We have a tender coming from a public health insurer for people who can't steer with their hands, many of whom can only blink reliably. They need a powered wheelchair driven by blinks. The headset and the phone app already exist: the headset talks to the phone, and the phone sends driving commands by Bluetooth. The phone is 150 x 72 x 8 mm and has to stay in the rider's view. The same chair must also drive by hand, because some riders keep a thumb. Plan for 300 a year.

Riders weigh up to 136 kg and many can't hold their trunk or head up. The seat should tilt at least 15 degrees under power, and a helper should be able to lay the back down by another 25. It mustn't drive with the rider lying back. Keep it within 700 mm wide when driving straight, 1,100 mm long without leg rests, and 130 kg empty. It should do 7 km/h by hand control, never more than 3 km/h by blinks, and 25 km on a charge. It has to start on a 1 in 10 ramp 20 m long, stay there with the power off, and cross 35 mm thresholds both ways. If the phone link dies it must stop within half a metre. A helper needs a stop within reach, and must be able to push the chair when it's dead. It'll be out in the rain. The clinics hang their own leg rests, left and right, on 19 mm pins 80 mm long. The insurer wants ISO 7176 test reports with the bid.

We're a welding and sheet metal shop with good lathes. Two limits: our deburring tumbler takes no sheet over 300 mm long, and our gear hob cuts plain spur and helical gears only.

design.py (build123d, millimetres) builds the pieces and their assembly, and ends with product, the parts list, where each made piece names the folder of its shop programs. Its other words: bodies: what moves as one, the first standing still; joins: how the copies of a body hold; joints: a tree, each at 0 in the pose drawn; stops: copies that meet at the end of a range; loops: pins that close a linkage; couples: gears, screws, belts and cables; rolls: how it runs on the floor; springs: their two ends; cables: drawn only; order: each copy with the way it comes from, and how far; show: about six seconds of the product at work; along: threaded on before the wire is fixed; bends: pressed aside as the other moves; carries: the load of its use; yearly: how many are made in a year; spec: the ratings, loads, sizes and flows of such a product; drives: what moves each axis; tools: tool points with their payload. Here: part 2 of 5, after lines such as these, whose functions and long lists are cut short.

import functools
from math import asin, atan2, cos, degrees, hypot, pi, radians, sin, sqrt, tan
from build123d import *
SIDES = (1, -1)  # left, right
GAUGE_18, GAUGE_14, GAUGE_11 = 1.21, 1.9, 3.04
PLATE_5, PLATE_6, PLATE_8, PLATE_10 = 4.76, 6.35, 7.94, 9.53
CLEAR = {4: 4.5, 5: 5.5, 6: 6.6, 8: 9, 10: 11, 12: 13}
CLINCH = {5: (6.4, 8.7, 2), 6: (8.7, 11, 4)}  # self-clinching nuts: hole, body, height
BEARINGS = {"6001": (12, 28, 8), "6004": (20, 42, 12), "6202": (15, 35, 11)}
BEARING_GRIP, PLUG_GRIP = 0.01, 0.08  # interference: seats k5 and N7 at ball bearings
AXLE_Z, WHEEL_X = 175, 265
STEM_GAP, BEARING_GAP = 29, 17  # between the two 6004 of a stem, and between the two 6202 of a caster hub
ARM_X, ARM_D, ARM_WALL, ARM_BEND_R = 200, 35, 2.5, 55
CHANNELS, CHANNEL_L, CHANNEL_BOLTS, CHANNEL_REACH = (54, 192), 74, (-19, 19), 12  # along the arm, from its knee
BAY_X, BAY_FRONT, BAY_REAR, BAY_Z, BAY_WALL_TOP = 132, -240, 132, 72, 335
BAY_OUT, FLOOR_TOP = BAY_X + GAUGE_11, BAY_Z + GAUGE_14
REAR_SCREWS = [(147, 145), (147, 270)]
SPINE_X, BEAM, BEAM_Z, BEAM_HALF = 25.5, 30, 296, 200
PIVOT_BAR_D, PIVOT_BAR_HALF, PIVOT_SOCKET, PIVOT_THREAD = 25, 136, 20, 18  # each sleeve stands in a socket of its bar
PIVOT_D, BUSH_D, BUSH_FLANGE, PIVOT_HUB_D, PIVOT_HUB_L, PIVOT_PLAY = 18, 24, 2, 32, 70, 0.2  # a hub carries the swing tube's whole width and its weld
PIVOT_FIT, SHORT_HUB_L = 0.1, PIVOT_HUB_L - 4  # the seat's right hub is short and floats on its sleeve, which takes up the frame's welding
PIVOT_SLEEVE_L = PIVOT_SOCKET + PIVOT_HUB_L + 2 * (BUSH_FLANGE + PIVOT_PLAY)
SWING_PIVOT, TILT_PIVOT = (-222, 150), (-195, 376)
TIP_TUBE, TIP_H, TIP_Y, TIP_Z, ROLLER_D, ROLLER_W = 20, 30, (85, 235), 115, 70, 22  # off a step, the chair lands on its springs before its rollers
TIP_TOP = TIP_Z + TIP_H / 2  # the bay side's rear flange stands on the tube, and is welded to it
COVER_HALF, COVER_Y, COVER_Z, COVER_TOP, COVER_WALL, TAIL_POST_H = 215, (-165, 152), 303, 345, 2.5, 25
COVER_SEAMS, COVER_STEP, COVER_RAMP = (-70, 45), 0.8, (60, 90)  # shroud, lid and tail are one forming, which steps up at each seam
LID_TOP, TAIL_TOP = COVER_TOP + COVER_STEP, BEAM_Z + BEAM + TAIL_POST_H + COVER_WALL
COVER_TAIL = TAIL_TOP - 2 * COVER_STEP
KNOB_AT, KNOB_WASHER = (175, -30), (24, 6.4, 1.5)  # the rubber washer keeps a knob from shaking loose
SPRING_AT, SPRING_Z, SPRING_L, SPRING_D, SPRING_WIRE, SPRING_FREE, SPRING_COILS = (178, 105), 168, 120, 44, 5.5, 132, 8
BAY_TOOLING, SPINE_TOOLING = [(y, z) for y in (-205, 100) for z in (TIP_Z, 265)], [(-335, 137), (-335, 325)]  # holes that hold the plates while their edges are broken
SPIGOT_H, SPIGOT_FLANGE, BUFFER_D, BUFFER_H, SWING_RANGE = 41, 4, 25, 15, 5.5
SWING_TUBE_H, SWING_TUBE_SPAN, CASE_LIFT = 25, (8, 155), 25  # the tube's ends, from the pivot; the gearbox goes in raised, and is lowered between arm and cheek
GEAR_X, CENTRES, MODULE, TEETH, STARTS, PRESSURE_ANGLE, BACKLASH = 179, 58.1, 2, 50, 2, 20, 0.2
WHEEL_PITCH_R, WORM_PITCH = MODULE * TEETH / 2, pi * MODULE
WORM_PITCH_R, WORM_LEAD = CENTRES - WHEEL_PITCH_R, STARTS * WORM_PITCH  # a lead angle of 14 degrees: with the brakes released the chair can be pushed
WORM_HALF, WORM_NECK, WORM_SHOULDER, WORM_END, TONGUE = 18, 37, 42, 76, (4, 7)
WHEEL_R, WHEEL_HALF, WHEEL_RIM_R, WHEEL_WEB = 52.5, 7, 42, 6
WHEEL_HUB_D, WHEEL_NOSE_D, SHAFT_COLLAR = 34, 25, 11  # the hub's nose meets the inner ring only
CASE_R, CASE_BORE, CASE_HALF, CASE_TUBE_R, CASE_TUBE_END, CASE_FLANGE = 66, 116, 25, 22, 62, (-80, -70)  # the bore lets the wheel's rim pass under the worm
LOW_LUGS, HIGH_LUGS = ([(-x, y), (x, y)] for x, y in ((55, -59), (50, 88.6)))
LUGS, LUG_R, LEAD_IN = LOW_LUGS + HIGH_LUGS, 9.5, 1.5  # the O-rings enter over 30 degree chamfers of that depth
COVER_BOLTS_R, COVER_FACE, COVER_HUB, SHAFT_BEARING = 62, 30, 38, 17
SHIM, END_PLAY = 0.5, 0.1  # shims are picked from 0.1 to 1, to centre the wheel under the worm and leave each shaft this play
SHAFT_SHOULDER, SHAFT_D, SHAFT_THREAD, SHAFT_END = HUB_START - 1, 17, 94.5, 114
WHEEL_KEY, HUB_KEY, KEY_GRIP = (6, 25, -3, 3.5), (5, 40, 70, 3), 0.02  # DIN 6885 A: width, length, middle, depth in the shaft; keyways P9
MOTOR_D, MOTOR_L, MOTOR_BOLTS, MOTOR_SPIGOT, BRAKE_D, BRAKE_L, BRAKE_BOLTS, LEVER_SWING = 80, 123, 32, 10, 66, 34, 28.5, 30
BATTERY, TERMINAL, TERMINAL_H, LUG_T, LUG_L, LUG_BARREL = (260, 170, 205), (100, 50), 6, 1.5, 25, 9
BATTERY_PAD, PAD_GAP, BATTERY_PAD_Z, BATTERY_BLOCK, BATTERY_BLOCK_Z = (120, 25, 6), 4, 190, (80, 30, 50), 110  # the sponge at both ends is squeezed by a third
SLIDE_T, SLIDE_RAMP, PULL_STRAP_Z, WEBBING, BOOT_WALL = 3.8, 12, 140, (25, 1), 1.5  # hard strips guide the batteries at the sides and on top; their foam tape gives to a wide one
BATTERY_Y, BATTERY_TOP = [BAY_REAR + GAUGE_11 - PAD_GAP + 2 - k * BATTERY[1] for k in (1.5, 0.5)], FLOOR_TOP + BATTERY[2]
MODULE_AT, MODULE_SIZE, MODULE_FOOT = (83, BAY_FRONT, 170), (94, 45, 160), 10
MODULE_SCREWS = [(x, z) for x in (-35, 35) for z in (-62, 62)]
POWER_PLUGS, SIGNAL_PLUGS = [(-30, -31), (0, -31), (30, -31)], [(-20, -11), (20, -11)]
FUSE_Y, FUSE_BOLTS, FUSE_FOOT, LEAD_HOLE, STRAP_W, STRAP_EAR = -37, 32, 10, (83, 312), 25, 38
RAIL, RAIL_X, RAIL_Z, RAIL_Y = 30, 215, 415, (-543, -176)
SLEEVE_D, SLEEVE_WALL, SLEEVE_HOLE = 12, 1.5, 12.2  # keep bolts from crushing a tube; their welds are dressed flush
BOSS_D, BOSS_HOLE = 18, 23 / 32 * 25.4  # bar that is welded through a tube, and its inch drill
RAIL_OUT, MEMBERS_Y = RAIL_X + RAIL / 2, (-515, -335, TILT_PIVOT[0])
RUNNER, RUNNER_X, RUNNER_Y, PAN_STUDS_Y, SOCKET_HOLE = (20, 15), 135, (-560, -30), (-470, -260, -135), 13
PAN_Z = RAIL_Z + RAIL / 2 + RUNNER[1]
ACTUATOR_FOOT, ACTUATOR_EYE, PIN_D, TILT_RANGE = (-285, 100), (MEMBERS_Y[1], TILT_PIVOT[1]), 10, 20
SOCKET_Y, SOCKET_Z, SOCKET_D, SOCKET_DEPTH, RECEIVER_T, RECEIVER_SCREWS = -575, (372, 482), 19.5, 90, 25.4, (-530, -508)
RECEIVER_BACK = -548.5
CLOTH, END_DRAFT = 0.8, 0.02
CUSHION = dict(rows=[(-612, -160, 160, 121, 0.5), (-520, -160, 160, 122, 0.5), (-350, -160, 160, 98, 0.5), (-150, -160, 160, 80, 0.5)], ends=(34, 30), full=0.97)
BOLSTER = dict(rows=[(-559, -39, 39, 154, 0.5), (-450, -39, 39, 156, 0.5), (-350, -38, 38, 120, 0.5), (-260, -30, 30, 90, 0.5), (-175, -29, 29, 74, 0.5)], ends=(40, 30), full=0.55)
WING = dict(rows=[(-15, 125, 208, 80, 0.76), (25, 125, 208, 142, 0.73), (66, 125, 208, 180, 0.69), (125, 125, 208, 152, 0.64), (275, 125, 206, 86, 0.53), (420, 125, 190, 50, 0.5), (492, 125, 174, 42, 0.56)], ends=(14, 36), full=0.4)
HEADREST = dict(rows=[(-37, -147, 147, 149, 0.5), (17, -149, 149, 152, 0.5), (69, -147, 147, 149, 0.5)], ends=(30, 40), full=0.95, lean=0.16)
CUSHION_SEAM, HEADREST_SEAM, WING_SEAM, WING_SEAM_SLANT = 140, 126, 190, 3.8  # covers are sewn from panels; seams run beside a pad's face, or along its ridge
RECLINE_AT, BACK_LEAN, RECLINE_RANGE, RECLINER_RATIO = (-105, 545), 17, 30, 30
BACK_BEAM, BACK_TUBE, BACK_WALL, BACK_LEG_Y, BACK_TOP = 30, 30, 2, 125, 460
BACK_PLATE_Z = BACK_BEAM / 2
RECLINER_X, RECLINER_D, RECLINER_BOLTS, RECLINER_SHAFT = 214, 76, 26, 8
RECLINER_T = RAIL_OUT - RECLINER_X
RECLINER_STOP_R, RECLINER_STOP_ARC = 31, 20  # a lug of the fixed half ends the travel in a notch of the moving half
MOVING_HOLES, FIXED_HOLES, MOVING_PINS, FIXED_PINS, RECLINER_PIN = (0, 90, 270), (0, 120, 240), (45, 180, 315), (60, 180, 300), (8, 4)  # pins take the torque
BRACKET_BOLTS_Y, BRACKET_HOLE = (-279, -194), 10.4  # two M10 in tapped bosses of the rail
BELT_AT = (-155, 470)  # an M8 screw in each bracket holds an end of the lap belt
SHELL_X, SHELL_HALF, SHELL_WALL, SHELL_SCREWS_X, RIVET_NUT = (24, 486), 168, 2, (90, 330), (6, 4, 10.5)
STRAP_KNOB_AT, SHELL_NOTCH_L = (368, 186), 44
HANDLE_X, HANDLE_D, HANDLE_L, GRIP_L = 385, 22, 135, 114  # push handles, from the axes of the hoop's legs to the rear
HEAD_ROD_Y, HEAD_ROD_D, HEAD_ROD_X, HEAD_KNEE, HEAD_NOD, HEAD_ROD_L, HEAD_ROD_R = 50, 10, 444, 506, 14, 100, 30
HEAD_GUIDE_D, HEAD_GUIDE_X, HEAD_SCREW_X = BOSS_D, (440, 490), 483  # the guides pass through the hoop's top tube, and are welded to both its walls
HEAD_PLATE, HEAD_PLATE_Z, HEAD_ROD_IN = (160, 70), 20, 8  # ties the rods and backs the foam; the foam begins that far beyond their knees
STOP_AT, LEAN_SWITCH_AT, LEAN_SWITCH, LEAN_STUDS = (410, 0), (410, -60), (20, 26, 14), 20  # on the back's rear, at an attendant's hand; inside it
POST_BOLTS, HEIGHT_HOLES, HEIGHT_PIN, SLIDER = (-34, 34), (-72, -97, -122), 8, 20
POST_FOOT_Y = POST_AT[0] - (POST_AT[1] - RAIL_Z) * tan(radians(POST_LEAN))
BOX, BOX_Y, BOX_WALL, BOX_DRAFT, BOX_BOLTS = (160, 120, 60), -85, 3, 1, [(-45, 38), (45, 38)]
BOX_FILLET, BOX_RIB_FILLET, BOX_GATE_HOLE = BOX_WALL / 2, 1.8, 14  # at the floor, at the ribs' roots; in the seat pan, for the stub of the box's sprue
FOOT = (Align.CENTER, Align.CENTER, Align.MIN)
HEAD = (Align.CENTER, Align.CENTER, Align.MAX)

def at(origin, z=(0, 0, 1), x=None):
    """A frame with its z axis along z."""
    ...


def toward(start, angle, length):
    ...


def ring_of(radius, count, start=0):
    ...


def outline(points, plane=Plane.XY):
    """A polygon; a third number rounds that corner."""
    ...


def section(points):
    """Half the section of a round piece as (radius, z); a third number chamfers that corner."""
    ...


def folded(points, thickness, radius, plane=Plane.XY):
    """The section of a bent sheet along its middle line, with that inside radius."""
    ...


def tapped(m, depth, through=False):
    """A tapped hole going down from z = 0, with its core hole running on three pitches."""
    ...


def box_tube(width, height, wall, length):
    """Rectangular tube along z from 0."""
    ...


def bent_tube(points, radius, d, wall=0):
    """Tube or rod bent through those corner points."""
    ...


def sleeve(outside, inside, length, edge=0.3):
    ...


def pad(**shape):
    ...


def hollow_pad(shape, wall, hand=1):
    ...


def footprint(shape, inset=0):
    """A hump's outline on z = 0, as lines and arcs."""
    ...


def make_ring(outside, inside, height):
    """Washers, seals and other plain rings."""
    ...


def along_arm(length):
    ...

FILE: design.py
def make_bay_side(side):
    tube, pivot, top = along_arm(CHANNELS[1]), TILT_PIVOT, COVER_TOP - COVER_WALL
    middle, (low, high) = BAY_X + GAUGE_11 / 2, (TIP_TOP, REAR_SCREWS[1][1] + 20)
    with BuildPart() as plate:
        with BuildSketch(Plane.YZ.offset(BAY_X)):
            add(outline([(BAY_FRONT, BAY_Z), (BAY_REAR - 8, BAY_Z, 3), (BAY_REAR - 8, top, 8), (-110, top, 8), (-130, COVER_Z - 6, 8), (pivot[0] + 20, COVER_Z - 6, 8), (pivot[0] + 20, pivot[1] + 20, 18),
                         (tube[0] - 26, tube[1] + 27, 24), (tube[0] - 26, tube[1] - 22, 20), (BAY_FRONT, 290, 20)]))
            with Locations(tube):
                Circle(ARM_D / 2 + 0.2, mode=Mode.SUBTRACT)
            with Locations(SWING_PIVOT, TILT_PIVOT):
                Circle(PIVOT_BAR_D / 2 + 0.15, mode=Mode.SUBTRACT)
            with Locations((SPRING_AT[1], BEAM_Z + BEAM / 2)):
                RectangleRounded(BEAM + 0.4, BEAM + 0.4, 2, mode=Mode.SUBTRACT)
            with Locations(*BAY_TOOLING):
                Circle(CLEAR[5] / 2, mode=Mode.SUBTRACT)
            with Locations(*[(y, z) for y in (-125, 15) for z in (BATTERY_PAD_Z - 54, BATTERY_PAD_Z + 54)]):
                RectangleRounded(120, 78, 20, mode=Mode.SUBTRACT)
        extrude(amount=GAUGE_11)
        extrude(folded([(middle, BAY_REAR - 12), (middle, BAY_REAR + GAUGE_11 / 2), (REAR_SCREWS[0][0] + 10, BAY_REAR + GAUGE_11 / 2)], GAUGE_11, 3, Plane.XY.offset(low)), high - low, dir=(0, 0, 1))
        with Locations(*[at((x, BAY_REAR, z), (0, 1, 0)) for x, z in REAR_SCREWS]):
            Cylinder(CLINCH[6][0] / 2, 10, mode=Mode.SUBTRACT)
        if side < 0:
            mirror(about=Plane.YZ, mode=Mode.REPLACE)
    return plate.part


STRAP_Z = BATTERY_TOP + PAD_GAP
STRAP_TOP, STRAP_BOLT_Z = STRAP_Z + PLATE_6, STRAP_Z + STRAP_EAR - 11


def make_bay_floor():
    with BuildPart() as floor:
        extrude(folded([(BAY_FRONT + GAUGE_14 / 2, BAY_WALL_TOP), (BAY_FRONT + GAUGE_14 / 2, BAY_Z + GAUGE_14 / 2), (BAY_REAR, BAY_Z + GAUGE_14 / 2)], GAUGE_14, 2, Plane.YZ), BAY_X, both=True)
        with BuildSketch(Plane.XZ.offset(-BAY_FRONT)):
            with Locations(*[(MODULE_AT[0] + x, MODULE_AT[2] + z) for x, z in MODULE_SCREWS]):
                Circle(CLINCH[5][0] / 2)
            with Locations((0, STRAP_BOLT_Z)):
                Circle(CLEAR[6] / 2)
            with Locations(LEAD_HOLE):
                Circle(12.5)
        extrude(amount=-GAUGE_14, mode=Mode.SUBTRACT)
        with BuildSketch(Plane.XY.offset(BAY_Z)):
            with Locations(*[(x, y) for x in (-55, 55) for y in BATTERY_Y]):
                Circle(30)  # drains under the batteries
        extrude(amount=GAUGE_14, mode=Mode.SUBTRACT)
    return floor.part


def make_bay_door():
    with BuildPart() as door:
        with BuildSketch():
            half = [(BAY_X, BAY_Z, 8), (BAY_X, TIP_TOP + 5, 6), (REAR_SCREWS[0][0] + 10, TIP_TOP + 5, 8), (REAR_SCREWS[0][0] + 10, STRAP_Z + STRAP_EAR, 8)]
            add(outline([*half, *[(-x, z, r) for x, z, r in half[::-1]]]))
            with Locations(*[(s * x, z) for s in SIDES for x, z in REAR_SCREWS], (0, STRAP_BOLT_Z)):
                Circle(CLEAR[6] / 2, mode=Mode.SUBTRACT)
            with Locations((0, 235)), GridLocations(120, 16, 2, 3):
                SlotOverall(80, 6, mode=Mode.SUBTRACT)  # the batteries' vents
        extrude(amount=GAUGE_14)
    return door.part


def make_battery_strap():
    front, rear, z = BAY_FRONT + GAUGE_14 + PLATE_6 / 2, BAY_REAR + GAUGE_11 - PLATE_6 / 2, STRAP_Z + PLATE_6 / 2
    with BuildPart() as strap:
        extrude(folded([(front, STRAP_Z + STRAP_EAR), (front, z), (rear, z), (rear, STRAP_Z + STRAP_EAR)], PLATE_6, 7, Plane.YZ), STRAP_W / 2, both=True)
        with Locations(at((0, 0, STRAP_BOLT_Z), (0, 1, 0))):
            Hole(3)
        with Locations(*[(0, FUSE_Y + s * FUSE_BOLTS, STRAP_TOP) for s in SIDES]):
            Hole(2.5)
    return strap.part


def make_spine_plate():
    front, rear = along_arm(CHANNELS[0]), along_arm(CHANNELS[1])
    with BuildPart() as plate:
        with BuildSketch():
            add(outline([(BAY_FRONT, BAY_Z), (BAY_FRONT, rear[1] + 27, 24), (rear[0] - 27, rear[1] + 27, 24), (rear[0] - 40, front[1] + 12, 12), (front[0] + 42, front[1] + 12, 12), (front[0] + 22, front[1] + 27, 20),
                         (front[0] - 34, front[1] + 27, 25), (front[0] + 22, 170, 200), (ACTUATOR_FOOT[0] - 25, BAY_Z, 25)]))
            with Locations(front, rear):
                Circle(ARM_D / 2 + 0.2, mode=Mode.SUBTRACT)
            with Locations(ACTUATOR_FOOT):
                Circle(PIN_D / 2 + 0.1, mode=Mode.SUBTRACT)
            with Locations(*SPINE_TOOLING):
                Circle(CLEAR[5] / 2, mode=Mode.SUBTRACT)
            add(outline([(BAY_FRONT - 14, 140, 10), (BAY_FRONT - 14, 318, 10), (front[0] + 28, 300, 10), (front[0] + 58, 170, 20), (ACTUATOR_FOOT[0] - 20, 140, 10)]), mode=Mode.SUBTRACT)
        extrude(amount=GAUGE_11)
    return plate.part


def make_pivot_bar():
    with BuildPart() as socket:
        revolve(section([(0, 0), (PIVOT_D / 2 + 0.5, 0), (PIVOT_D / 2, -0.5), (PIVOT_D / 2, -PIVOT_SOCKET), (0, -PIVOT_SOCKET)]), Axis.Z)
        add(tapped(12, PIVOT_SOCKET + PIVOT_THREAD))
    with BuildPart() as bar:
        Cylinder(PIVOT_BAR_D / 2, 2 * PIVOT_BAR_HALF)
        with Locations(*[at((0, 0, s * PIVOT_BAR_HALF), (0, 0, s)) for s in SIDES]):
            add(socket.part, mode=Mode.SUBTRACT)
    return bar.part


def make_pivot_sleeve():
    return sleeve(PIVOT_D - PIVOT_FIT, 12.2, PIVOT_SLEEVE_L, 0.5)


def make_pivot_hub(length=PIVOT_HUB_L, stock=0):
    """stock: left in the bore until it is welded."""
    r = BUSH_D / 2 - stock
    with BuildPart() as hub:
        revolve(section([(r, 0, 0.5 + stock), (PIVOT_HUB_D / 2, 0, 0.5), (PIVOT_HUB_D / 2, length, 0.5), (r, length, 0.5 + stock)]), Axis.Z)
    return hub.part


def make_pivot_bush():
    with BuildPart() as bush:
        revolve(section([(PIVOT_D / 2, -BUSH_FLANGE, 0.4), (15, -BUSH_FLANGE), (15, 0), (BUSH_D / 2 + 0.02, 0), (BUSH_D / 2 + 0.02, 16, 0.5), (PIVOT_D / 2, 16, 0.4)]), Axis.Z)
    return bush.part


def make_spring_beam():
    with BuildPart() as beam:
        add(box_tube(BEAM, BEAM, 2, 2 * BEAM_HALF))
        with Locations(*[at((0, 0, BEAM_HALF + s * SPRING_AT[0]), (1, 0, 0)) for s in SIDES]):
            Hole(CLEAR[6] / 2)
    return beam.part


def make_stop_lug():
    with BuildPart() as lug:
        extrude(outline([(0, -24), (SPRING_AT[0] - BAY_OUT + 16, -15, 10), (SPRING_AT[0] - BAY_OUT + 16, 15, 10), (0, 18)]), PLATE_6)
    return lug.part


def make_knob_bracket():
    reach = KNOB_AT[0] - BAY_OUT
    with BuildPart() as bracket:
        extrude(folded([(GAUGE_11 / 2, -30), (GAUGE_11 / 2, -GAUGE_11 / 2), (reach + 12, -GAUGE_11 / 2)], GAUGE_11, 3, Plane.XZ), 15, both=True)
        with Locations((reach, 0)):
            Hole(CLINCH[6][0] / 2)
    return bracket.part


def make_tip_tube():
    length = TIP_Y[1] - TIP_Y[0]
    with BuildPart() as tube:
        add(box_tube(TIP_TUBE, TIP_H, 2, length + 15))
        with Locations(at((0, 0, length), (1, 0, 0))):
            Hole(CLEAR[8] / 2)
            Cylinder(SLEEVE_D / 2, TIP_TUBE, align=FOOT, mode=Mode.SUBTRACT)  # the roller's sleeve bears on the far wall
    return tube.part


def make_tip_roller():
    with BuildPart() as roller:
        revolve(section([(6, 0), (ROLLER_D / 2, 0, 4), (ROLLER_D / 2, ROLLER_W, 4), (6, ROLLER_W)]), Axis.Z)
    return roller.part


def make_roller_sleeve():
    return sleeve(SLEEVE_D - 0.15, 8.2, TIP_TUBE - 2 + ROLLER_W + 0.6)


def cover_body(inset=0, below=0):
    """The battery cover, solid; inset: less its wall; below: carried on under its rim."""
    front, rear, half, foot, draft = COVER_Y[0] + inset, COVER_Y[1] - inset, COVER_HALF - inset, COVER_Z - below, tan(radians(4))
    flare, top, tail = below * draft, COVER_TOP - inset, COVER_TAIL - inset
    with BuildPart() as body:
        extrude(outline([(front - flare, foot), (rear + flare, foot), (rear - draft * (tail - COVER_Z), tail, 22 - inset), (COVER_RAMP[1] + inset / 10, tail, 30 - inset), (COVER_RAMP[0] + inset / 10, top, 30 + inset), (front + draft * (top - COVER_Z), top, 22 - inset)], Plane.YZ), half + 5, both=True)
        extrude(outline([(-half - flare, foot), (half + flare, foot), (half - draft * 70, COVER_Z + 70), (draft * 70 - half, COVER_Z + 70)], Plane.XZ), 300, both=True, mode=Mode.INTERSECT)
        fillet([e for e in body.edges() if abs(e.center().X) > half - 10 and e.center().Z > foot + 1], 18 - inset)
    return body.part


def stepped_cover(inset=0, below=0):
    with BuildPart() as body:
        add(cover_body(inset, below))
        for k, y in enumerate(COVER_SEAMS, 1):
            seam = Plane((0, y + 0.45 * inset, COVER_Z), z_dir=(0, 1, -0.1))
            add(cover_body(inset - k * COVER_STEP, below).split(seam))
    return body.part


def make_battery_cover():
    with BuildPart() as cover:
        add(stepped_cover())
        add(stepped_cover(COVER_WALL, 1), mode=Mode.SUBTRACT)
        with Locations(*[(s * x, y, z) for s in SIDES for x, y, z in ((*KNOB_AT, LID_TOP), (*SPRING_AT, TAIL_TOP))]):
            Cylinder(CLEAR[6] / 2, 10, mode=Mode.SUBTRACT)
    return cover.part


# ---------------------------------------------------------------- rear suspension
SWING_X = GEAR_X - CASE_HALF - PLATE_8
SEAT_PLATE_Z = SPRING_Z - PLATE_6


PIVOT_AT, ARM_FOOT = (SWING_PIVOT[0], SWING_PIVOT[1] - AXLE_Z), -CASE_R - 20
SWING_TUBE_SLOPE = degrees(atan2(LOW_LUGS[0][1] - PIVOT_AT[1], LOW_LUGS[0][0] - PIVOT_AT[0]))


def make_swing_arm():
    (y, z), tail, top = PIVOT_AT, SPRING_AT[1] + 22, CASE_R + CASE_LIFT + 17
    with BuildPart() as arm:  # about the axle
        with BuildSketch():
            add(outline([(y - 25, z - 19, 20), (-62, ARM_FOOT, 60), (64, ARM_FOOT, 25), (80, -21, 10), (tail, -21, 6), (tail, 2, 10), (88, 40, 30), (66, top, 14), (-62, top, 12), (-62, 76, 6), (0, 76),
                         (0, -36), (y - 25, z + 27, 22)]))
            with Locations((0, CASE_LIFT / 2)):
                SlotCenterToCenter(CASE_LIFT, 2 * CASE_R + 4, rotation=90, mode=Mode.SUBTRACT)
            with Locations(PIVOT_AT):
                Circle(PIVOT_HUB_D / 2 + 0.15, mode=Mode.SUBTRACT)
            with Locations(*LUGS):
                Circle(4, mode=Mode.SUBTRACT)
        extrude(amount=PLATE_8)
    return arm.part


def make_swing_tube():
    start, end = SWING_TUBE_SPAN
    with BuildPart() as tube:  # takes the wheel's overhung moment to the pivot hub, on which it is notched
        with Locations((0, 0, start)):
            add(box_tube(2 * CASE_HALF, SWING_TUBE_H, 2, end - start))
        with Locations(at((0, 0, 0), (1, 0, 0))):
            Hole(PIVOT_HUB_D / 2)
    return tube.part


def make_swing_cheek():
    (y, z), top = toward(PIVOT_AT, SWING_TUBE_SLOPE, SWING_TUBE_SPAN[1] / 2), LOW_LUGS[0][1] + 12
    with BuildPart() as cheek:  # holds the lower lugs' outer faces; it is welded on a gauge block of the case's width
        with BuildSketch():
            add(outline([(y + 3, z + 16, 10), (-50, top), (70, top, 8), (64, ARM_FOOT, 22), (-62, ARM_FOOT, 60), (y - 3, z - 16, 10)]))
            Circle(CASE_R + 2, mode=Mode.SUBTRACT)
            with Locations(*LOW_LUGS):
                Circle(CLEAR[8] / 2, mode=Mode.SUBTRACT)
        extrude(amount=PLATE_5)
    return cheek.part


def make_spring_plate():
    inner = GEAR_X - CASE_HALF - SPRING_AT[0]
    with BuildPart() as plate:
        extrude(outline([(inner, -22), (23, -22, 20), (23, 22, 20), (inner, 22)]), PLATE_6)
        Hole(CLEAR[6] / 2)
    return plate.part


def make_spring_spigot():
    r = SPRING_D / 2 - SPRING_WIRE - 0.5
    with BuildPart() as spigot:
        revolve(section([(3, 0), (SPRING_D / 2 + 1, 0, 0.5), (SPRING_D / 2 + 1, SPIGOT_FLANGE), (r, SPIGOT_FLANGE), (r, SPIGOT_FLANGE + 8), (r - 3, SPIGOT_H), (3, SPIGOT_H)]), Axis.Z)
    return spigot.part


def make_spring():
    return make_ring(SPRING_D, SPRING_D - 2 * SPRING_WIRE, SPRING_L)


# ---------------------------------------------------------------- worm gearbox
WORM_AXIS = Plane((0, CENTRES, 0), x_dir=(0, -1, 0), z_dir=(1, 0, 0))


def case_casting(stock=0):
    """Barrel, worm tube, motor flange and four ribbed lugs; stock: machining allowance on the faces and in the bore."""
    half, draft = CASE_HALF + stock, 1
    with BuildPart() as case:
        with BuildSketch():
            Circle(CASE_R + 0.5)
            with Locations(*LUGS):
                Circle(LUG_R + 0.2)
        extrude(amount=half, both=True, taper=draft)
        with BuildSketch():
            for x, y in LUGS:
                SlotCenterPoint((x * 0.9, y * 0.87), (x, y), 11.3)
        extrude(amount=CASE_HALF - 4, both=True, taper=draft)
        with BuildSketch():
            add(outline([(CASE_FLANGE[1] - 2, CENTRES), (LUGS[3][0], CENTRES), LUGS[3], (CASE_FLANGE[1] - 2, LUGS[3][1])]))
        extrude(amount=4, both=True, taper=draft)
        for (start, end), r in (((CASE_FLANGE[1] - 2, CASE_TUBE_END), CASE_TUBE_R), ((CASE_FLANGE[0] - stock, CASE_FLANGE[1]), MOTOR_D / 2)):
            with BuildPart(mode=Mode.PRIVATE) as barrel:
                extrude(WORM_AXIS.offset(start - 1) * Face(Wire.make_circle(r)), end - start + 2)
                lean = r * tan(radians(draft)) / 2 * bool(stock)
                extrude(outline([(start + lean, -r), (end - lean, -r), (end + lean, 0), (end - lean, r), (start + lean, r), (start - lean, 0)], Plane.XZ), 200, both=True, mode=Mode.INTERSECT)
            add(barrel.part)
        bore, flare = CASE_BORE / 2 - stock, stock / 4
        revolve(section([(0, -half), (bore + flare, -half), (bore, 0), (bore + flare, half), (0, half)]), Axis.Z, mode=Mode.SUBTRACT)
    return case.part


def make_gear_case():
    seat, flare = WORM_SHOULDER + 8, LEAD_IN * tan(radians(30))
    with BuildPart() as case:
        add(case_casting())
        for r, mouth in (*[(CASE_BORE / 2, at((0, 0, s * CASE_HALF), (0, 0, s))) for s in SIDES], (14, at((CASE_FLANGE[0], CENTRES, 0), (-1, 0, 0)))):
            with Locations(mouth):
                Cone(r, r + flare, LEAD_IN, align=HEAD, mode=Mode.SUBTRACT)
        with Locations(WORM_AXIS.location):  # one bore for both 6001, the seal carrier and the motor's spigot
            with Locations((0, 0, seat)):
                Cylinder(14, seat - CASE_FLANGE[0], align=HEAD, mode=Mode.SUBTRACT)
                Cylinder(11, 3, align=FOOT, mode=Mode.SUBTRACT)
            with Locations(*[(0, s * MOTOR_BOLTS, CASE_FLANGE[0]) for s in SIDES]):
                Cylinder(CLEAR[6] / 2, CASE_FLANGE[1] - CASE_FLANGE[0], align=FOOT, mode=Mode.SUBTRACT)
        with Locations(*LUGS):
            Hole(4.25)
        with Locations(*[at((*p, s * CASE_HALF), (0, 0, s)) for s in SIDES for p in ring_of(COVER_BOLTS_R, 4, 45)]):
            add(tapped(4, 9), mode=Mode.SUBTRACT)
    return case.part


O_RING_Z = CASE_HALF - 3.25


def make_gear_cover():
    spigot, boss, seat, floor = CASE_BORE / 2 - 0.03, 27, BEARINGS["6004"][1] / 2 + 0.005, SHAFT_BEARING + 12 + SHIM + END_PLAY / 2
    with BuildPart() as cover:  # a sliding seat H7 for a 6004 and its shim, and a seat for a seal 25 x 35 x 7
        revolve(section([(seat, SHAFT_BEARING, 0.5), (boss, SHAFT_BEARING), (boss, CASE_HALF - 6), (spigot, CASE_HALF - 6, 0.7), (spigot, O_RING_Z - 1.25), (spigot - 1.55, O_RING_Z - 1.25), (spigot - 1.55, O_RING_Z + 1.25),
                         (spigot, O_RING_Z + 1.25), (spigot, CASE_HALF), (CASE_R, CASE_HALF), (CASE_R, COVER_FACE, 0.4), (boss + 6, COVER_FACE), (boss - 3, COVER_HUB), (17.5, COVER_HUB, 0.5), (17.5, floor), (seat, floor)]), Axis.Z)
        with PolarLocations(COVER_BOLTS_R, 4, 45):
            Hole(CLEAR[4] / 2)
    return cover.part


WORM_ROOT_R = WORM_PITCH_R - 1.25 * MODULE
FLANK = tan(radians(PRESSURE_ANGLE))
WORM_GAP = WORM_PITCH / 2 + BACKLASH - 2.5 * MODULE * FLANK  # width of the groove's floor
WORM_TIP_R, WORM_NECK_R, WORM_SEAT_D, WORM_LAND_D, WORM_SEAT_END = WORM_PITCH_R + MODULE, WORM_ROOT_R - 0.1, 12 + BEARING_GRIP, 11.98, WORM_SHOULDER + 9


def worm_blank(stock=0):
    """stock: left on the journals for grinding."""
    seat, land = WORM_SEAT_D / 2 + stock, WORM_LAND_D / 2 + stock
    half = [(WORM_TIP_R, WORM_HALF), (WORM_NECK_R, WORM_HALF), (WORM_NECK_R, WORM_NECK), (8, WORM_NECK), (8, WORM_SHOULDER), (seat, WORM_SHOULDER)]
    with BuildPart() as blank:
        revolve(section([(0, -WORM_END), (land - 0.8 - stock, -WORM_END), (land, 0.8 + stock - WORM_END), (land, -WORM_SEAT_END - 1), (seat, -WORM_SEAT_END), *[(r, -z) for r, z in half[::-1]], *half,
                         (seat, WORM_SEAT_END, 0.5 + stock), (0, WORM_SEAT_END)]), Axis.Z)
    return blank.part


def make_worm():
    tip = WORM_TIP_R
    wide = WORM_GAP / 2 + (tip + 0.5 - WORM_ROOT_R) * FLANK
    with BuildPart() as turn:
        with BuildLine() as path:
            Helix(WORM_LEAD, WORM_LEAD, WORM_PITCH_R)
        sweep(section([(WORM_ROOT_R, -WORM_GAP / 2), (tip + 0.5, -wide), (tip + 0.5, wide), (WORM_ROOT_R, WORM_GAP / 2)]), path.wire(), is_frenet=True)
    with BuildPart() as worm:
        add(worm_blank())
        for k in range(-4, 4):  # each start in turn
            with Locations((0, 0, (k - 0.5) * WORM_PITCH)):
                add(turn.part, mode=Mode.SUBTRACT)
        with Locations((0, 0, -WORM_END)):
            Box(20, TONGUE[0], TONGUE[1], align=FOOT, mode=Mode.SUBTRACT)
    return worm.part


def tooth_gap(z):
    """The room that the worm's thread sweeps through the wheel at that height, about the x axis."""
    crest, outside = WORM_TIP_R + MODULE / 4, WHEEL_R + 0.5
    root = CENTRES - sqrt(crest ** 2 - z ** 2)
    thread = []  # points of both flanks: distance from the wheel's axis, place along the worm
    for k in range(61):
        depth = root + (outside - root) * k / 60
        r = hypot(CENTRES - depth, z)
        thread += [(depth, way * (WORM_PITCH / 4 + BACKLASH / 4 - (r - WORM_PITCH_R) * FLANK) + WORM_LEAD / 2 / pi * asin(z / r)) for way in SIDES]
    flanks = []
    for share in (0, 0.1, 0.3, 0.55, 0.8, 1):
        r = root + (outside - root) * share
        angles = [asin(way * sqrt(r ** 2 - depth ** 2) / r) - (way * sqrt(r ** 2 - depth ** 2) - along) / WHEEL_PITCH_R for depth, along in thread if depth <= r for way in SIDES]
        flanks.append([(*toward((0, 0), degrees(pick(angles)), r), z) for pick in (min, max)])
    with BuildLine() as gap:
        for flank in zip(*flanks):
            Spline(*flank)
        Line(*flanks[0])
        Line(*flanks[-1])
    return gap.wire()


def make_worm_wheel():
    hub, nose, web = WHEEL_HUB_D / 2, WHEEL_NOSE_D / 2, WHEEL_WEB / 2
    gap = Solid.make_loft([tooth_gap((WHEEL_HALF + 0.2) * k / 4) for k in range(-4, 5)])
    with BuildPart() as wheel:  # throated: its teeth wrap round the worm and bear along a line
        revolve(section([(10, -SHAFT_BEARING), (nose, -SHAFT_BEARING), (nose, 1 - SHAFT_BEARING), (hub, 1 - SHAFT_BEARING), (hub, -web), (WHEEL_RIM_R, -web), (WHEEL_RIM_R, -WHEEL_HALF), (WHEEL_R, -WHEEL_HALF),
                         (WHEEL_R, WHEEL_HALF), (WHEEL_RIM_R, WHEEL_HALF), (WHEEL_RIM_R, web), (hub, web), (hub, SHAFT_COLLAR), (10, SHAFT_COLLAR, 0.5)]), Axis.Z)
        Torus(CENTRES, WORM_PITCH_R - MODULE, mode=Mode.SUBTRACT)
        Box(10 + WHEEL_KEY[0] - WHEEL_KEY[3] + 0.3, WHEEL_KEY[0], 60, align=(Align.MIN, Align.CENTER, Align.CENTER), mode=Mode.SUBTRACT)
        with PolarLocations(0, TEETH):
            add(gap, mode=Mode.SUBTRACT)
    return wheel.part


def make_output_shaft():
    seat, land, end = 10 + BEARING_GRIP / 2, 9.99, SHAFT_BEARING + 12
    with BuildPart() as shaft:
        revolve(section([(0, -end), (seat, -end, 0.6), (seat, SHAFT_COLLAR), (13, SHAFT_COLLAR), (13, SHAFT_BEARING), (seat, SHAFT_BEARING), (seat, end), (land, end + 1), (land, SHAFT_SHOULDER, 0.4), (SHAFT_D / 2 - 0.01, SHAFT_SHOULDER),
                         (SHAFT_D / 2 - 0.01, SHAFT_THREAD, 0.6), (4.7, SHAFT_THREAD), (4.7, SHAFT_THREAD + 3), (6, SHAFT_THREAD + 3), (6, SHAFT_END, 1.2), (0, SHAFT_END)]), Axis.Z)
        for (width, length, middle, depth), r in ((WHEEL_KEY, 10), (HUB_KEY, SHAFT_D / 2)):
            with BuildSketch(Plane((r - depth, 0, middle), x_dir=(0, 0, 1), z_dir=(1, 0, 0))):
                SlotOverall(length, width - KEY_GRIP)
            extrude(amount=depth, mode=Mode.SUBTRACT)
    return shaft.part


CARRIER_L = -CASE_FLANGE[0] - MOTOR_SPIGOT - WORM_SHOULDER - 8 - SHIM - END_PLAY
CARRIER_GROOVE, CARRIER_GROOVE_D = (2, 4), 25.7  # for an O-ring 25 x 1.5


def make_seal_carrier():
    (low, high), r = CARRIER_GROOVE, CARRIER_GROOVE_D / 2
    with BuildPart() as carrier:
        add(sleeve(27.96, 22, CARRIER_L, 0.4))
        revolve(section([(r, low), (15, low), (15, high), (r, high)]), Axis.Z, mode=Mode.SUBTRACT)
    return carrier.part


def make_bearing_spacer():
    return sleeve(20, 15.2, BEARING_GAP)


# The motor and its brake, about the motor's face, z toward its tail
def make_motor_stator():
    r = MOTOR_D / 2
    with BuildPart() as motor:
        revolve(section([(10, -MOTOR_SPIGOT), (13.98, -MOTOR_SPIGOT, 0.5), (13.98, 0), (r, 0, 1), (r, 14), (r - 0.8, 14), (r - 0.8, 92), (r, 92), (r, MOTOR_L, 2), (6.03, MOTOR_L), (6.03, 110), (30, 110), (30, 86),
                         (36, 86), (36, 78), (28.6, 78), (28.6, 22), (36, 22), (36, 14), (6.03, 14), (6.03, 0), (10, 0)]), Axis.Z)  # end bells, steel shell, magnets
        for way in SIDES:
            with Locations(at((way * 14.2, 0, 100), (way, 0, 0))):
                Box(10, 14, 17, align=FOOT)  # brush
                with Locations((0, 0, 20)):
                    Cylinder(7, 8.5, align=FOOT)  # its cap
            with Locations((0, way * MOTOR_BOLTS, 0)):
                Cylinder(3, 13, align=FOOT, mode=Mode.SUBTRACT)
            with Locations((0, way * BRAKE_BOLTS, MOTOR_L)):
                Cylinder(2, 10, align=HEAD, mode=Mode.SUBTRACT)
    return motor.part


def make_motor_armature():
    end = -CASE_FLANGE[0] - WORM_END
    with BuildPart() as armature:
        revolve(section([(0, -end + 0.3), (6, -end + 0.3), (6, 14.3), (12, 14.3), (22, 17), (22, 24), (28, 24), (28, 76), (22, 76), (22, 84), (14, 90), (14, 109.7), (6, 109.7), (6, MOTOR_L + 12, 0.5), (0, MOTOR_L + 12)]), Axis.Z)
        with Locations((0, 0, 24)), PolarLocations(28, 12):
            Box(6, 2.5, 52, align=FOOT, mode=Mode.SUBTRACT)  # winding slots
        with Locations((0, 0, -end + 0.3)):
            Box(11, TONGUE[0] - 0.1, TONGUE[1] - 0.5, align=HEAD)
    return armature.part


LEVER_Z = BRAKE_L - 8


def make_brake_body():
    with BuildPart() as brake:
        revolve(section([(12, 0), (BRAKE_D / 2, 0), (BRAKE_D / 2, BRAKE_L, 2), (0, BRAKE_L), (0, LEVER_Z + 4.1), (16.1, LEVER_Z + 4.1), (16.1, LEVER_Z - 0.1), (0, LEVER_Z - 0.1), (0, 14), (12, 14), (12, 7.3), (24.5, 7.3), (24.5, 2.7), (12, 2.7)]), Axis.Z)
        with BuildSketch(Plane.XY.offset(LEVER_Z - 0.1)):  # the lever's window
            for turn in range(0, LEVER_SWING + 1, 10):
                Rectangle(BRAKE_D, 8.2, rotation=turn, align=(Align.MIN, Align.CENTER))
        extrude(amount=4.2, mode=Mode.SUBTRACT)
        with Locations(*[(0, way * BRAKE_BOLTS) for way in SIDES]):
            Hole(CLEAR[4] / 2)
    return brake.part


def make_brake_disc():
    with BuildPart() as disc:
        revolve(section([(6, 1), (10, 1), (10, 3), (24, 3), (24, 7), (10, 7), (10, 11), (6, 11)]), Axis.Z)
    return disc.part


def make_brake_lever():
    with BuildPart() as lever:
        with BuildSketch():
            Circle(16)
            Rectangle(58, 8, align=(Align.MIN, Align.CENTER))
        extrude(amount=4)
        with Locations((60, 0, 2)):
            Sphere(8)
    return lever.part


# ---------------------------------------------------------------- supply and drive electronics
def make_battery():
    with BuildPart() as battery:
        with BuildSketch():
            RectangleRounded(BATTERY[0] - 4, BATTERY[1] - 4, 6)
        extrude(amount=BATTERY[2] - 22)
        with BuildSketch(Plane.XY.offset(BATTERY[2] - 22)):
            RectangleRounded(*BATTERY[:2], 8)
        extrude(amount=22)
        with Locations(*[(s * TERMINAL[0], TERMINAL[1], BATTERY[2]) for s in SIDES]):
            Cylinder(8, TERMINAL_H, align=FOOT)
            with Locations((0, 0, TERMINAL_H)):
                Cylinder(3, 14, align=HEAD, mode=Mode.SUBTRACT)
    return battery.part


def make_cable_lug():
    with BuildPart() as lug:
        with BuildSketch():
            Circle(6)
            Rectangle(12, LUG_BARREL - 2, align=(Align.MIN, Align.CENTER))
        extrude(amount=LUG_T)
        with Locations(at((LUG_L, 0, LUG_BARREL / 2), (1, 0, 0))):
            Cylinder(LUG_BARREL / 2, LUG_L - 10, align=HEAD)
        Hole(3.2)
    return lug.part


def make_terminal_boot():
    inside, outside, top = LUG_BARREL / 2 + 0.1, LUG_BARREL / 2 + 0.1 + BOOT_WALL, LUG_BARREL + 0.1
    with BuildPart() as boot:  # about its lug; it grips the battery's post, and its snout covers the barrel
        with BuildSketch(Plane.XY.offset(-TERMINAL_H)):
            Circle(8 + BOOT_WALL)
            Rectangle(LUG_L + 6, 2 * outside, align=(Align.MIN, Align.CENTER))
        extrude(amount=TERMINAL_H + top + BOOT_WALL)
        fillet(boot.edges().group_by(Axis.Z)[-1], 1)
        with BuildSketch(Plane.XY.offset(-TERMINAL_H)):
            Circle(7.8)
            Rectangle(LUG_L + 6, 2 * inside, align=(Align.MIN, Align.CENTER))
        extrude(amount=TERMINAL_H + top, mode=Mode.SUBTRACT)
    return boot.part


def make_pull_strap():
    (width, t), length, depth = WEBBING, BATTERY[0] - 4, BATTERY[1] - 4
    with BuildPart() as strap:  # round a battery, with a hand loop lying flat at the rear
        with BuildSketch():
            RectangleRounded(length + 2 * t, depth + 2 * t, 6 + t)
            with Locations((0, depth / 2 + 1.25 * t)):
                RectangleRounded(130, 2.5 * t, t)
            RectangleRounded(length, depth, 6, mode=Mode.SUBTRACT)
            with Locations((0, depth / 2 + 1.25 * t)):
                Rectangle(100, t / 2, mode=Mode.SUBTRACT)
        extrude(amount=width)
    return strap.part


def make_battery_slide():
    half = BATTERY_PAD[0] / 2
    with BuildPart() as slide:
        extrude(outline([(-half, 0), (half, 0), (half, 0.5), (half - SLIDE_RAMP, SLIDE_T), (SLIDE_RAMP - half, SLIDE_T), (-half, 0.5)], Plane.XZ), BATTERY_PAD[1] / 2, both=True)
    return slide.part


def make_battery_pad():
    with BuildPart() as strip:
        Box(*BATTERY_PAD, align=FOOT)
    return strip.part


def make_battery_block():
    with BuildPart() as block:
        Box(*BATTERY_BLOCK, align=FOOT)
    return block.part

def make_power_module():
    width, depth, height = MODULE_SIZE
    with BuildPart() as module:  # its back at y = 0, the sockets on top
        Box(width, depth, height, align=(Align.CENTER, Align.MAX, Align.CENTER))
        fillet(module.edges().filter_by(Axis.Z).group_by(Axis.Y)[0], 8)
        with Locations(*[(0, -depth, z) for z in (-50, -38, -26, 10, 22)]):
            Box(width, 5, 5, mode=Mode.SUBTRACT)
        for sockets, size in ((POWER_PLUGS, (24, 14)), (SIGNAL_PLUGS, (16, 11))):
            with Locations(*[(*p, height / 2) for p in sockets]):
                Box(*size, 10, align=HEAD, mode=Mode.SUBTRACT)
        with Locations(*[at((x, -depth, z), (0, -1, 0)) for x, z in MODULE_SCREWS]):
            CounterBoreHole(CLEAR[5] / 2, 5, depth - MODULE_FOOT)
    return module.part


def make_plug(width, depth):
    with BuildPart() as plug:
        Box(width + PLUG_GRIP, depth, 10, align=HEAD)
        with BuildSketch():
            RectangleRounded(width + 3, depth + 3, 3)
        extrude(amount=16, taper=4)
    return plug.part


def make_fuse_holder():
    with BuildPart() as holder:
        with BuildSketch():
            RectangleRounded(78, 28, 5)
        extrude(amount=FUSE_FOOT)
        with BuildSketch(Plane.XY.offset(FUSE_FOOT)):
            RectangleRounded(52, 24, 4)
        extrude(amount=14, taper=5)
        with Locations(*[(s * FUSE_BOLTS, 0) for s in SIDES]):
            Hole(CLEAR[5] / 2)
    return holder.part


ACTUATOR_L = hypot(ACTUATOR_EYE[0] - ACTUATOR_FOOT[0], ACTUATOR_EYE[1] - ACTUATOR_FOOT[1])
TILTED_EYE = toward(TILT_PIVOT, 180 - TILT_RANGE, TILT_PIVOT[0] - ACTUATOR_EYE[0])
STROKE = round(hypot(TILTED_EYE[0] - ACTUATOR_FOOT[0], TILTED_EYE[1] - ACTUATOR_FOOT[1]) - ACTUATOR_L + 0.05, 1)  # between its end switches
EYE_HALF = SPINE_X - 0.3


def make_actuator_body():
    with BuildPart() as body:  # about its foot pin, z along the rod, the motor toward -y
        extrude(outline([(-14, -13, 12), (14, -13, 12), (22, 18, 5), (22, 58, 5), (-66, 58, 5), (-66, 26, 10), (-14, 14, 5)], Plane.YZ), EYE_HALF, both=True)
        with Locations((0, 0, 58)):
            Cylinder(18, ACTUATOR_L - 92, align=FOOT)
            with Locations((0, -42)):
                Cylinder(22, 105, align=FOOT)
        with Locations((0, 0, 70)):
            Cylinder(11.05, ACTUATOR_L, align=FOOT, mode=Mode.SUBTRACT)
        with Locations(at((0, 0, 0), (1, 0, 0))):
            Hole(PIN_D / 2 + 0.03)
    return body.part


def make_actuator_rod():
    with BuildPart() as rod:  # about its eye
        with Locations((0, 0, -8)):
            Cylinder(11, ACTUATOR_L - 78.2, align=HEAD)
        with Locations(at((0, 0, 0), (1, 0, 0))):
            Cylinder(14, 2 * EYE_HALF)
            Hole(PIN_D / 2 + 0.03)
    return rod.part


PIN_GRIP = 2 * (SPINE_X + GAUGE_11) + 0.3


def make_clevis_pin():
    r = PIN_D / 2 - 0.02
    with BuildPart() as pin:  # groove for DIN 6799 8
        revolve(section([(0, 3), (8, 3, 0.6), (8, 0), (r, 0), (r, -PIN_GRIP), (4, -PIN_GRIP), (4, -PIN_GRIP - 1.1), (r, -PIN_GRIP - 1.1), (r, -PIN_GRIP - 4.5, 0.8), (0, -PIN_GRIP - 4.5)]), Axis.Z)
    return pin.part


# ---------------------------------------------------------------- seat frame
def make_seat_rail():
    with BuildPart() as rail:  # z to the rear from its front end, y down
        add(box_tube(RAIL, RAIL, 2, RAIL_Y[1] - RAIL_Y[0]))
        with Locations(*[at((0, 0, y - RAIL_Y[0]), (1, 0, 0)) for y in [POST_FOOT_Y + b for b in POST_BOLTS]]):
            Hole(SLEEVE_HOLE / 2)
        with Locations(*[at((0, 0, y - RAIL_Y[0]), (1, 0, 0)) for y in BRACKET_BOLTS_Y]):
            Hole(BOSS_HOLE / 2)
        with Locations(*[at((0, RAIL / 2, y - RAIL_Y[0]), (0, 1, 0)) for y in RECEIVER_SCREWS]):
            Cylinder(CLEAR[6] / 2, 8, mode=Mode.SUBTRACT)
    return rail.part


def make_rail_sleeve():
    return make_ring(SLEEVE_D, SLEEVE_D - 2 * SLEEVE_WALL, RAIL)


def make_rail_boss():
    return make_ring(BOSS_D, 10, RAIL)


MEMBER_HALF = RAIL_X - RAIL / 2


def make_seat_member():
    with BuildPart() as member:
        add(box_tube(RAIL, RAIL, 2, 2 * MEMBER_HALF))
        with Locations(at((0, RAIL / 2, MEMBER_HALF + 60), (0, 1, 0))):
            Cylinder(2, 8, mode=Mode.SUBTRACT)  # vent
    return member.part


def make_seat_runner():
    with BuildPart() as runner:
        add(box_tube(*RUNNER, 1.5, RUNNER_Y[1] - RUNNER_Y[0]))
        with Locations(*[at((0, 0, y - RUNNER_Y[0]), (0, 1, 0)) for y in PAN_STUDS_Y]):
            Hole(CLEAR[5] / 2)
            Cylinder(SOCKET_HOLE / 2, RUNNER[1], align=FOOT, mode=Mode.SUBTRACT)  # the nut bears on the upper wall
    return runner.part


def hanging_lug(bore, radius, thickness):
    """Hangs under a cross member of the seat, about its eye."""
    top = RAIL_Z - RAIL / 2 - TILT_PIVOT[1]
    with BuildPart() as lug:
        with BuildSketch():
            add(outline([(-radius, -radius, radius - 0.5), (radius, -radius, radius - 0.5), (radius, top, 2), (-radius, top, 2)]))
            Circle(bore / 2, mode=Mode.SUBTRACT)
        extrude(amount=thickness)
    return lug.part


def make_tilt_lug():
    return hanging_lug(PIVOT_HUB_D + 0.3, 23, PLATE_8)


def make_actuator_lug():
    return hanging_lug(PIN_D + 0.2, 15, GAUGE_11)


PAN_STUDS = [(s * RUNNER_X, y) for s in SIDES for y in PAN_STUDS_Y]


def make_seat_pan():
    nose, wide, narrow = RECEIVER_BACK + 2, RAIL_OUT - 1, CUSHION["rows"][0][2] - 6
    half = [(narrow, CUSHION["rows"][0][0] + 6, 28), (narrow, nose, 5), (wide, nose, 22), (wide, -178, 22), (RUNNER_X + 16, -150, 10), (RUNNER_X + 16, BOX_Y + BOX[1] / 2, 10)]
    with BuildPart() as pan:
        extrude(outline([*half, *[(-x, y, r) for x, y, r in half[::-1]]]), GAUGE_11)
        with Locations(*PAN_STUDS):
            Hole(2.5)
        with Locations(*[(x, BOX_Y + y) for x, y in BOX_BOLTS]):
            Hole(CLEAR[5] / 2)
        with Locations((0, BOX_Y)):
            Hole(BOX_GATE_HOLE / 2)
    return pan.part


def make_receiver():
    (low, high), back, tongue = SOCKET_Z, RECEIVER_BACK, RECEIVER_T / 2
    with BuildPart() as receiver:  # in y and z of the chair
        extrude(outline([(SOCKET_Y - 13, low, 4), (SOCKET_Y + 13, low, 4), (back, RAIL_Z - 23, 4), (back, RAIL_Z - tongue, 5.5), (back + 66, RAIL_Z - tongue, 3), (back + 66, RAIL_Z + tongue, 3), (back, RAIL_Z + tongue, 5.5),
                         (back, PAN_Z - 7, 3), (SOCKET_Y + 15, PAN_Z + 2, 6), (SOCKET_Y + 15, high, 4), (SOCKET_Y - 30, high, 10), (SOCKET_Y - 38, 422, 4), (SOCKET_Y - 16, 422, 7)]), RECEIVER_T / 2, both=True)
        with Locations(at((SOCKET_Y, high, 0), (0, 1, 0))):
            Cylinder(SOCKET_D / 2, SOCKET_DEPTH, align=HEAD, mode=Mode.SUBTRACT)
        with Locations(*[at((y, RAIL_Z - tongue, 0), (0, -1, 0)) for y in RECEIVER_SCREWS]):
            add(tapped(6, 15), mode=Mode.SUBTRACT)
    return receiver.part


def make_reflector():
    with BuildPart() as reflector:
        with BuildSketch():
            RectangleRounded(32, 70, 3)
        extrude(amount=6)
        chamfer(reflector.edges().group_by(Axis.Z)[-1], 1.5)
    return reflector.part


def make_recliner_bracket():
    (y, z), r, front = RECLINE_AT, RECLINER_D / 2, BRACKET_BOLTS_Y[0] - 13
    with BuildPart() as bracket:
        with BuildSketch():
            add(outline([(front, RAIL_Z - 14, 10), (RAIL_Y[1], RAIL_Z - 14, 14), (y + r, z - 45, 50), (y + r, z + r, r - 1), (y - r, z + r, r - 1), (y - r - 28, z - 40, 60), (front, RAIL_Z + 20, 12)]))
            with Locations(RECLINE_AT):
                Circle(7, mode=Mode.SUBTRACT)
            with Locations(*[toward(RECLINE_AT, 90 + a, RECLINER_BOLTS) for a in FIXED_HOLES]):
                Circle(CLEAR[6] / 2, mode=Mode.SUBTRACT)
            with Locations(*[toward(RECLINE_AT, 90 + a, RECLINER_BOLTS) for a in FIXED_PINS]):
                Circle(RECLINER_PIN[0] / 2, mode=Mode.SUBTRACT)
            with Locations(*[(b, RAIL_Z) for b in BRACKET_BOLTS_Y]):
                Circle(BRACKET_HOLE / 2, mode=Mode.SUBTRACT)
            with Locations(BELT_AT):
                Circle(CLEAR[8] / 2, mode=Mode.SUBTRACT)
        extrude(amount=PLATE_5)
    return bracket.part


# ---------------------------------------------------------------- upholstery
def make_foam(shape, hand=1):
    with BuildPart() as foam:
        add(pad(**shape, inset=CLOTH, hand=hand))
    return foam.part


def make_cloth(shape, hand=1, width=None):
    """A pad's cloth, or the band of it between two seams that far from its middle; the stitches are left out"""
    with BuildPart() as cloth:
        add(hollow_pad(shape, CLOTH, hand))
        if width:
            for way in SIDES:
                split(bisect_by=seam(way * width, -way))
    return cloth.part


def seam(y, way, slant=0):
    """An upright plane along a pad, looking toward +y or -y."""
    return Plane((0, y, 0), x_dir=(*toward((0, 0), slant, 1), 0), z_dir=(*toward((0, 0), slant + 90 * way, 1), 0))


PANELS = {  # the cloth beyond a seam: pad, hand, seam
    "Left cushion side": (CUSHION, 1, seam(-CUSHION_SEAM, -1)), "Right cushion side": (CUSHION, 1, seam(CUSHION_SEAM, 1)),
    "Bolster cover": (BOLSTER, 1, seam(0, -1)), "Bolster side": (BOLSTER, 1, seam(0, 1)),
    "Left wing cover": (WING, -1, seam(-WING_SEAM, 1, WING_SEAM_SLANT)), "Left wing side": (WING, -1, seam(-WING_SEAM, -1, WING_SEAM_SLANT)),
    "Right wing cover": (WING, 1, seam(WING_SEAM, -1, -WING_SEAM_SLANT)), "Right wing side": (WING, 1, seam(WING_SEAM, 1, -WING_SEAM_SLANT)),
    "Left headrest side": (HEADREST, 1, seam(HEADREST_SEAM, 1)), "Right headrest side": (HEADREST, 1, seam(-HEADREST_SEAM, -1)),
}


def make_panel(name):
    shape, hand, plane = PANELS[name]
    with BuildPart() as panel:  # it stands on its seam
        add(plane.to_local_coords(hollow_pad(shape, CLOTH, hand)))
        split(bisect_by=Plane.XY)
    return panel.part


def make_headrest_base():
    with BuildPart() as base:
        with BuildSketch():
            add(footprint(HEADREST))
            with Locations(*[(0, s * HEAD_ROD_Y) for s in SIDES]):
                Circle(HEAD_ROD_D / 2 + 2.5, mode=Mode.SUBTRACT)
        extrude(amount=CLOTH)
    return base.part


def make_headrest_foam():
    with BuildPart() as foam:
        add(make_foam(HEADREST))
        with Locations(*[(0, s * HEAD_ROD_Y) for s in SIDES]):
            Cylinder(HEAD_ROD_D / 2 + 0.05, HEAD_ROD_L - HEAD_ROD_IN, align=FOOT, mode=Mode.SUBTRACT)
        with Locations((HEAD_ROD_D / 2 + GAUGE_14, 0)):
            Box(3.5, HEAD_PLATE[0] + 1, HEAD_PLATE_Z + HEAD_PLATE[1] + 0.5, align=(Align.MAX, Align.CENTER, Align.MIN), mode=Mode.SUBTRACT)  # slot for the plate
    return foam.part


# ---------------------------------------------------------------- backrest
BACK_BEAM_HALF, BACK_TUBE_Z = RECLINER_X - PLATE_5, BACK_PLATE_Z - BACK_TUBE / 2
BACK_HOOP = [(BACK_BEAM / 2, BACK_LEG_Y, BACK_TUBE_Z), (BACK_TOP, BACK_LEG_Y, BACK_TUBE_Z), (BACK_TOP, -BACK_LEG_Y, BACK_TUBE_Z), (BACK_BEAM / 2, -BACK_LEG_Y, BACK_TUBE_Z)]
BACK_HOOP_R, SHELL_Z = 60, BACK_PLATE_Z - BACK_TUBE
SHELL_DEPTH = BACK_TUBE + SHELL_WALL - 0.5  # its rim stands clear of the plate
SHELL_SCREWS = [(x, s * BACK_LEG_Y) for x in SHELL_SCREWS_X for s in SIDES]
SHELL_NOTCHES = [*[(SHELL_X[0], s * BACK_LEG_Y, BACK_TUBE + 3) for s in SIDES], (SHELL_X[0], LEAN_SWITCH_AT[1], 12), *[(SHELL_X[1], s * HEAD_ROD_Y, HEAD_GUIDE_D + 4) for s in SIDES]]  # for the hoop's legs, a lead and the guides
LEAN_STUDS_AT = [(LEAN_SWITCH_AT[0], LEAN_SWITCH_AT[1] + s * LEAN_STUDS) for s in SIDES]
HANDLES_AT = [(HANDLE_X, s * BACK_LEG_Y) for s in SIDES]


def make_back_beam():
    return box_tube(BACK_BEAM, BACK_BEAM, 2, 2 * BACK_BEAM_HALF)


def make_back_flange():
    with BuildPart() as flange:
        Cylinder(RECLINER_D / 2 - 2, PLATE_5, align=FOOT)
        Hole(7)
        with Locations(*[toward((0, 0), a, RECLINER_BOLTS) for a in MOVING_HOLES]):
            Hole(CLEAR[6] / 2)
        with Locations(*[toward((0, 0), a, RECLINER_BOLTS) for a in MOVING_PINS]):
            Hole(RECLINER_PIN[0] / 2)
    return flange.part


def make_back_hoop():
    with BuildPart() as hoop:
        add(bent_tube(BACK_HOOP, BACK_HOOP_R, BACK_TUBE, BACK_WALL))
        with Locations(*[(*p, SHELL_Z) for p in SHELL_SCREWS]):
            Cylinder(RIVET_NUT[0] / 2, 10, mode=Mode.SUBTRACT)
        with Locations(*[at((BACK_TOP, s * HEAD_ROD_Y, BACK_TUBE_Z), (1, 0, 0)) for s in SIDES]):
            Cylinder(BOSS_HOLE / 2, BACK_TUBE + 4, mode=Mode.SUBTRACT)
    return hoop.part


def make_push_handle():
    with BuildPart() as handle:  # notched on the hoop's leg
        add(make_ring(HANDLE_D, HANDLE_D - 2 * BACK_WALL, HANDLE_L))
        with Locations(at((0, 0, 0), (1, 0, 0))):
            Hole(BACK_TUBE / 2)
    return handle.part


def make_handle_grip():
    r, whole = HANDLE_D / 2, GRIP_L + 4
    with BuildPart() as grip:  # its flange covers the hole in the back's shell
        revolve(section([(r, 0), (r + 8, 0, 1), (r + 8, 4, 1), (r + 4.5, 4), (r + 4.5, whole, 3), (0, whole), (0, GRIP_L), (r, GRIP_L)]), Axis.Z)
    return grip.part


def make_back_plate():
    rows = WING["rows"]
    half = [(rows[0][0] + 2, rows[0][2] - 5, 12), (rows[4][0], rows[4][2] - 2, 500), (rows[5][0], rows[5][2] - 2, 200), (rows[6][0] - 3, rows[6][2] - 5, 34)]
    with BuildPart() as plate:
        extrude(outline([*half, *[(x, -y, r) for x, y, r in half[::-1]]]), GAUGE_18)
        with Locations(*[(STRAP_KNOB_AT[0], s * STRAP_KNOB_AT[1]) for s in SIDES]):
            Hole(3)
        with Locations(*LEAN_STUDS_AT):
            Hole(2.5)
        with Locations((BACK_TOP / 2 - 15, 0)), GridLocations(70, 70, 5, 3):
            Hole(28)  # the foam breathes through these
    return plate.part


def shell_body(inset=0, below=0):
    """The back's rear shell, solid, standing on its rim (z = 0) and looking to the rear."""
    depth, draft = SHELL_DEPTH - inset, 20
    grow = below * tan(radians(draft)) - inset / cos(radians(draft))
    with BuildPart() as body:
        with BuildSketch(Plane.XY.offset(-below)):
            with Locations((sum(SHELL_X) / 2, 0)):
                RectangleRounded(SHELL_X[1] - SHELL_X[0] + 2 * grow, 2 * (SHELL_HALF + grow), 45 + grow)
        extrude(amount=depth + below, taper=draft)
        fillet(body.edges().group_by(Axis.Z)[-1], 8 - inset)
    return body.part


def make_back_shell():
    with BuildPart() as shell:
        add(shell_body())
        add(shell_body(SHELL_WALL, 1), mode=Mode.SUBTRACT)
        with Locations(*SHELL_SCREWS):
            Hole(2.5)
        with Locations(STOP_AT):
            Hole(11.25)  # 22 mm panel hole, IEC 60947-5-1
        with Locations(*HANDLES_AT):
            Hole(HANDLE_D / 2 + 4)  # clears the push handles' welds
        with BuildSketch():
            for x, y, width in SHELL_NOTCHES:
                with Locations((x, -y)):  # the shell lies face down
                    RectangleRounded(SHELL_NOTCH_L, width, 5)
        extrude(amount=SHELL_DEPTH, mode=Mode.SUBTRACT)
    return shell.part


def make_stop_button():
    with BuildPart() as button:
        revolve(outline([(0, -20), (10, -20), (10, -12), (11, -12), (11, 0), (15, 0), (15, 8), (9, 10), (9, 16), (20, 16), (20, 28, 8), (0, 30)], Plane.XZ), Axis.Z)
    return button.part


def make_lean_switch():
    with BuildPart() as switch:
        with BuildSketch():
            SlotCenterToCenter(2 * LEAN_STUDS, 12, rotation=90)
        extrude(amount=4)
        with BuildSketch():
            RectangleRounded(*LEAN_SWITCH[:2], 3)
        extrude(amount=LEAN_SWITCH[2])
        with Locations(*[(0, s * LEAN_STUDS) for s in SIDES]):
            Hole(CLEAR[5] / 2)
    return switch.part


def make_strap_knob():
    with BuildPart() as knob:
        revolve(section([(0, 0), (8, 0), (8, 10), (16, 14), (16, 28, 4), (0, 28)]), Axis.Z)
        with Locations(at((0, 0, 0), (0, 0, -1))):
            add(tapped(6, 17), mode=Mode.SUBTRACT)
    return knob.part


def make_recliner_half(fixed):
    middle = RECLINER_T / 2
    with BuildPart() as half:  # the moving half lies inboard, toward z = 0
        if fixed:
            revolve(section([(11.05, middle + 0.05), (35.05, middle + 0.05), (35.05, 1), (RECLINER_D / 2, 1), (RECLINER_D / 2, RECLINER_T), (11.05, RECLINER_T)]), Axis.Z)
            lug = section([(RECLINER_STOP_R + 0.05, 1), (35.05, 1), (35.05, middle + 0.05), (RECLINER_STOP_R + 0.05, middle + 0.05)])
            revolve(lug.rotate(Axis.Z, -RECLINER_STOP_ARC / 2), Axis.Z, RECLINER_STOP_ARC)
        else:
            revolve(section([(11.05, 0), (35, 0), (35, middle - 0.05), (11.05, middle - 0.05)]), Axis.Z)
            notch, span = section([(RECLINER_STOP_R, 0), (RECLINER_D / 2, 0), (RECLINER_D / 2, middle), (RECLINER_STOP_R, middle)]), RECLINER_STOP_ARC + RECLINE_RANGE
            for side in SIDES:  # one notch for each side of the chair
                revolve(notch.rotate(Axis.Z, side * (90 + BACK_LEAN + RECLINE_RANGE / 2) - span / 2), Axis.Z, span, mode=Mode.SUBTRACT)
        with Locations(*[toward((0, 0), a, RECLINER_BOLTS) for a in (FIXED_HOLES if fixed else MOVING_HOLES)]):
            Hole(3)
        r, height = RECLINER_PIN[0] / 2 - 0.03, RECLINER_PIN[1]
        pin = revolve(section([(0, 0), (r, 0), (r, height, 0.6), (0, height)]), Axis.Z, mode=Mode.PRIVATE)
        with Locations(*[at((*toward((0, 0), a, RECLINER_BOLTS), RECLINER_T * fixed), (0, 0, 1 if fixed else -1)) for a in (FIXED_PINS if fixed else MOVING_PINS)]):
            add(pin)
    return half.part


def make_recliner_cam():
    with BuildPart() as cam:
        with BuildSketch(Plane.XY.offset(0.1)):
            Circle(11)
            RegularPolygon(RECLINER_SHAFT / 2 + 0.05, 6, major_radius=False, mode=Mode.SUBTRACT)
        extrude(amount=RECLINER_T - 0.2)
    return cam.part
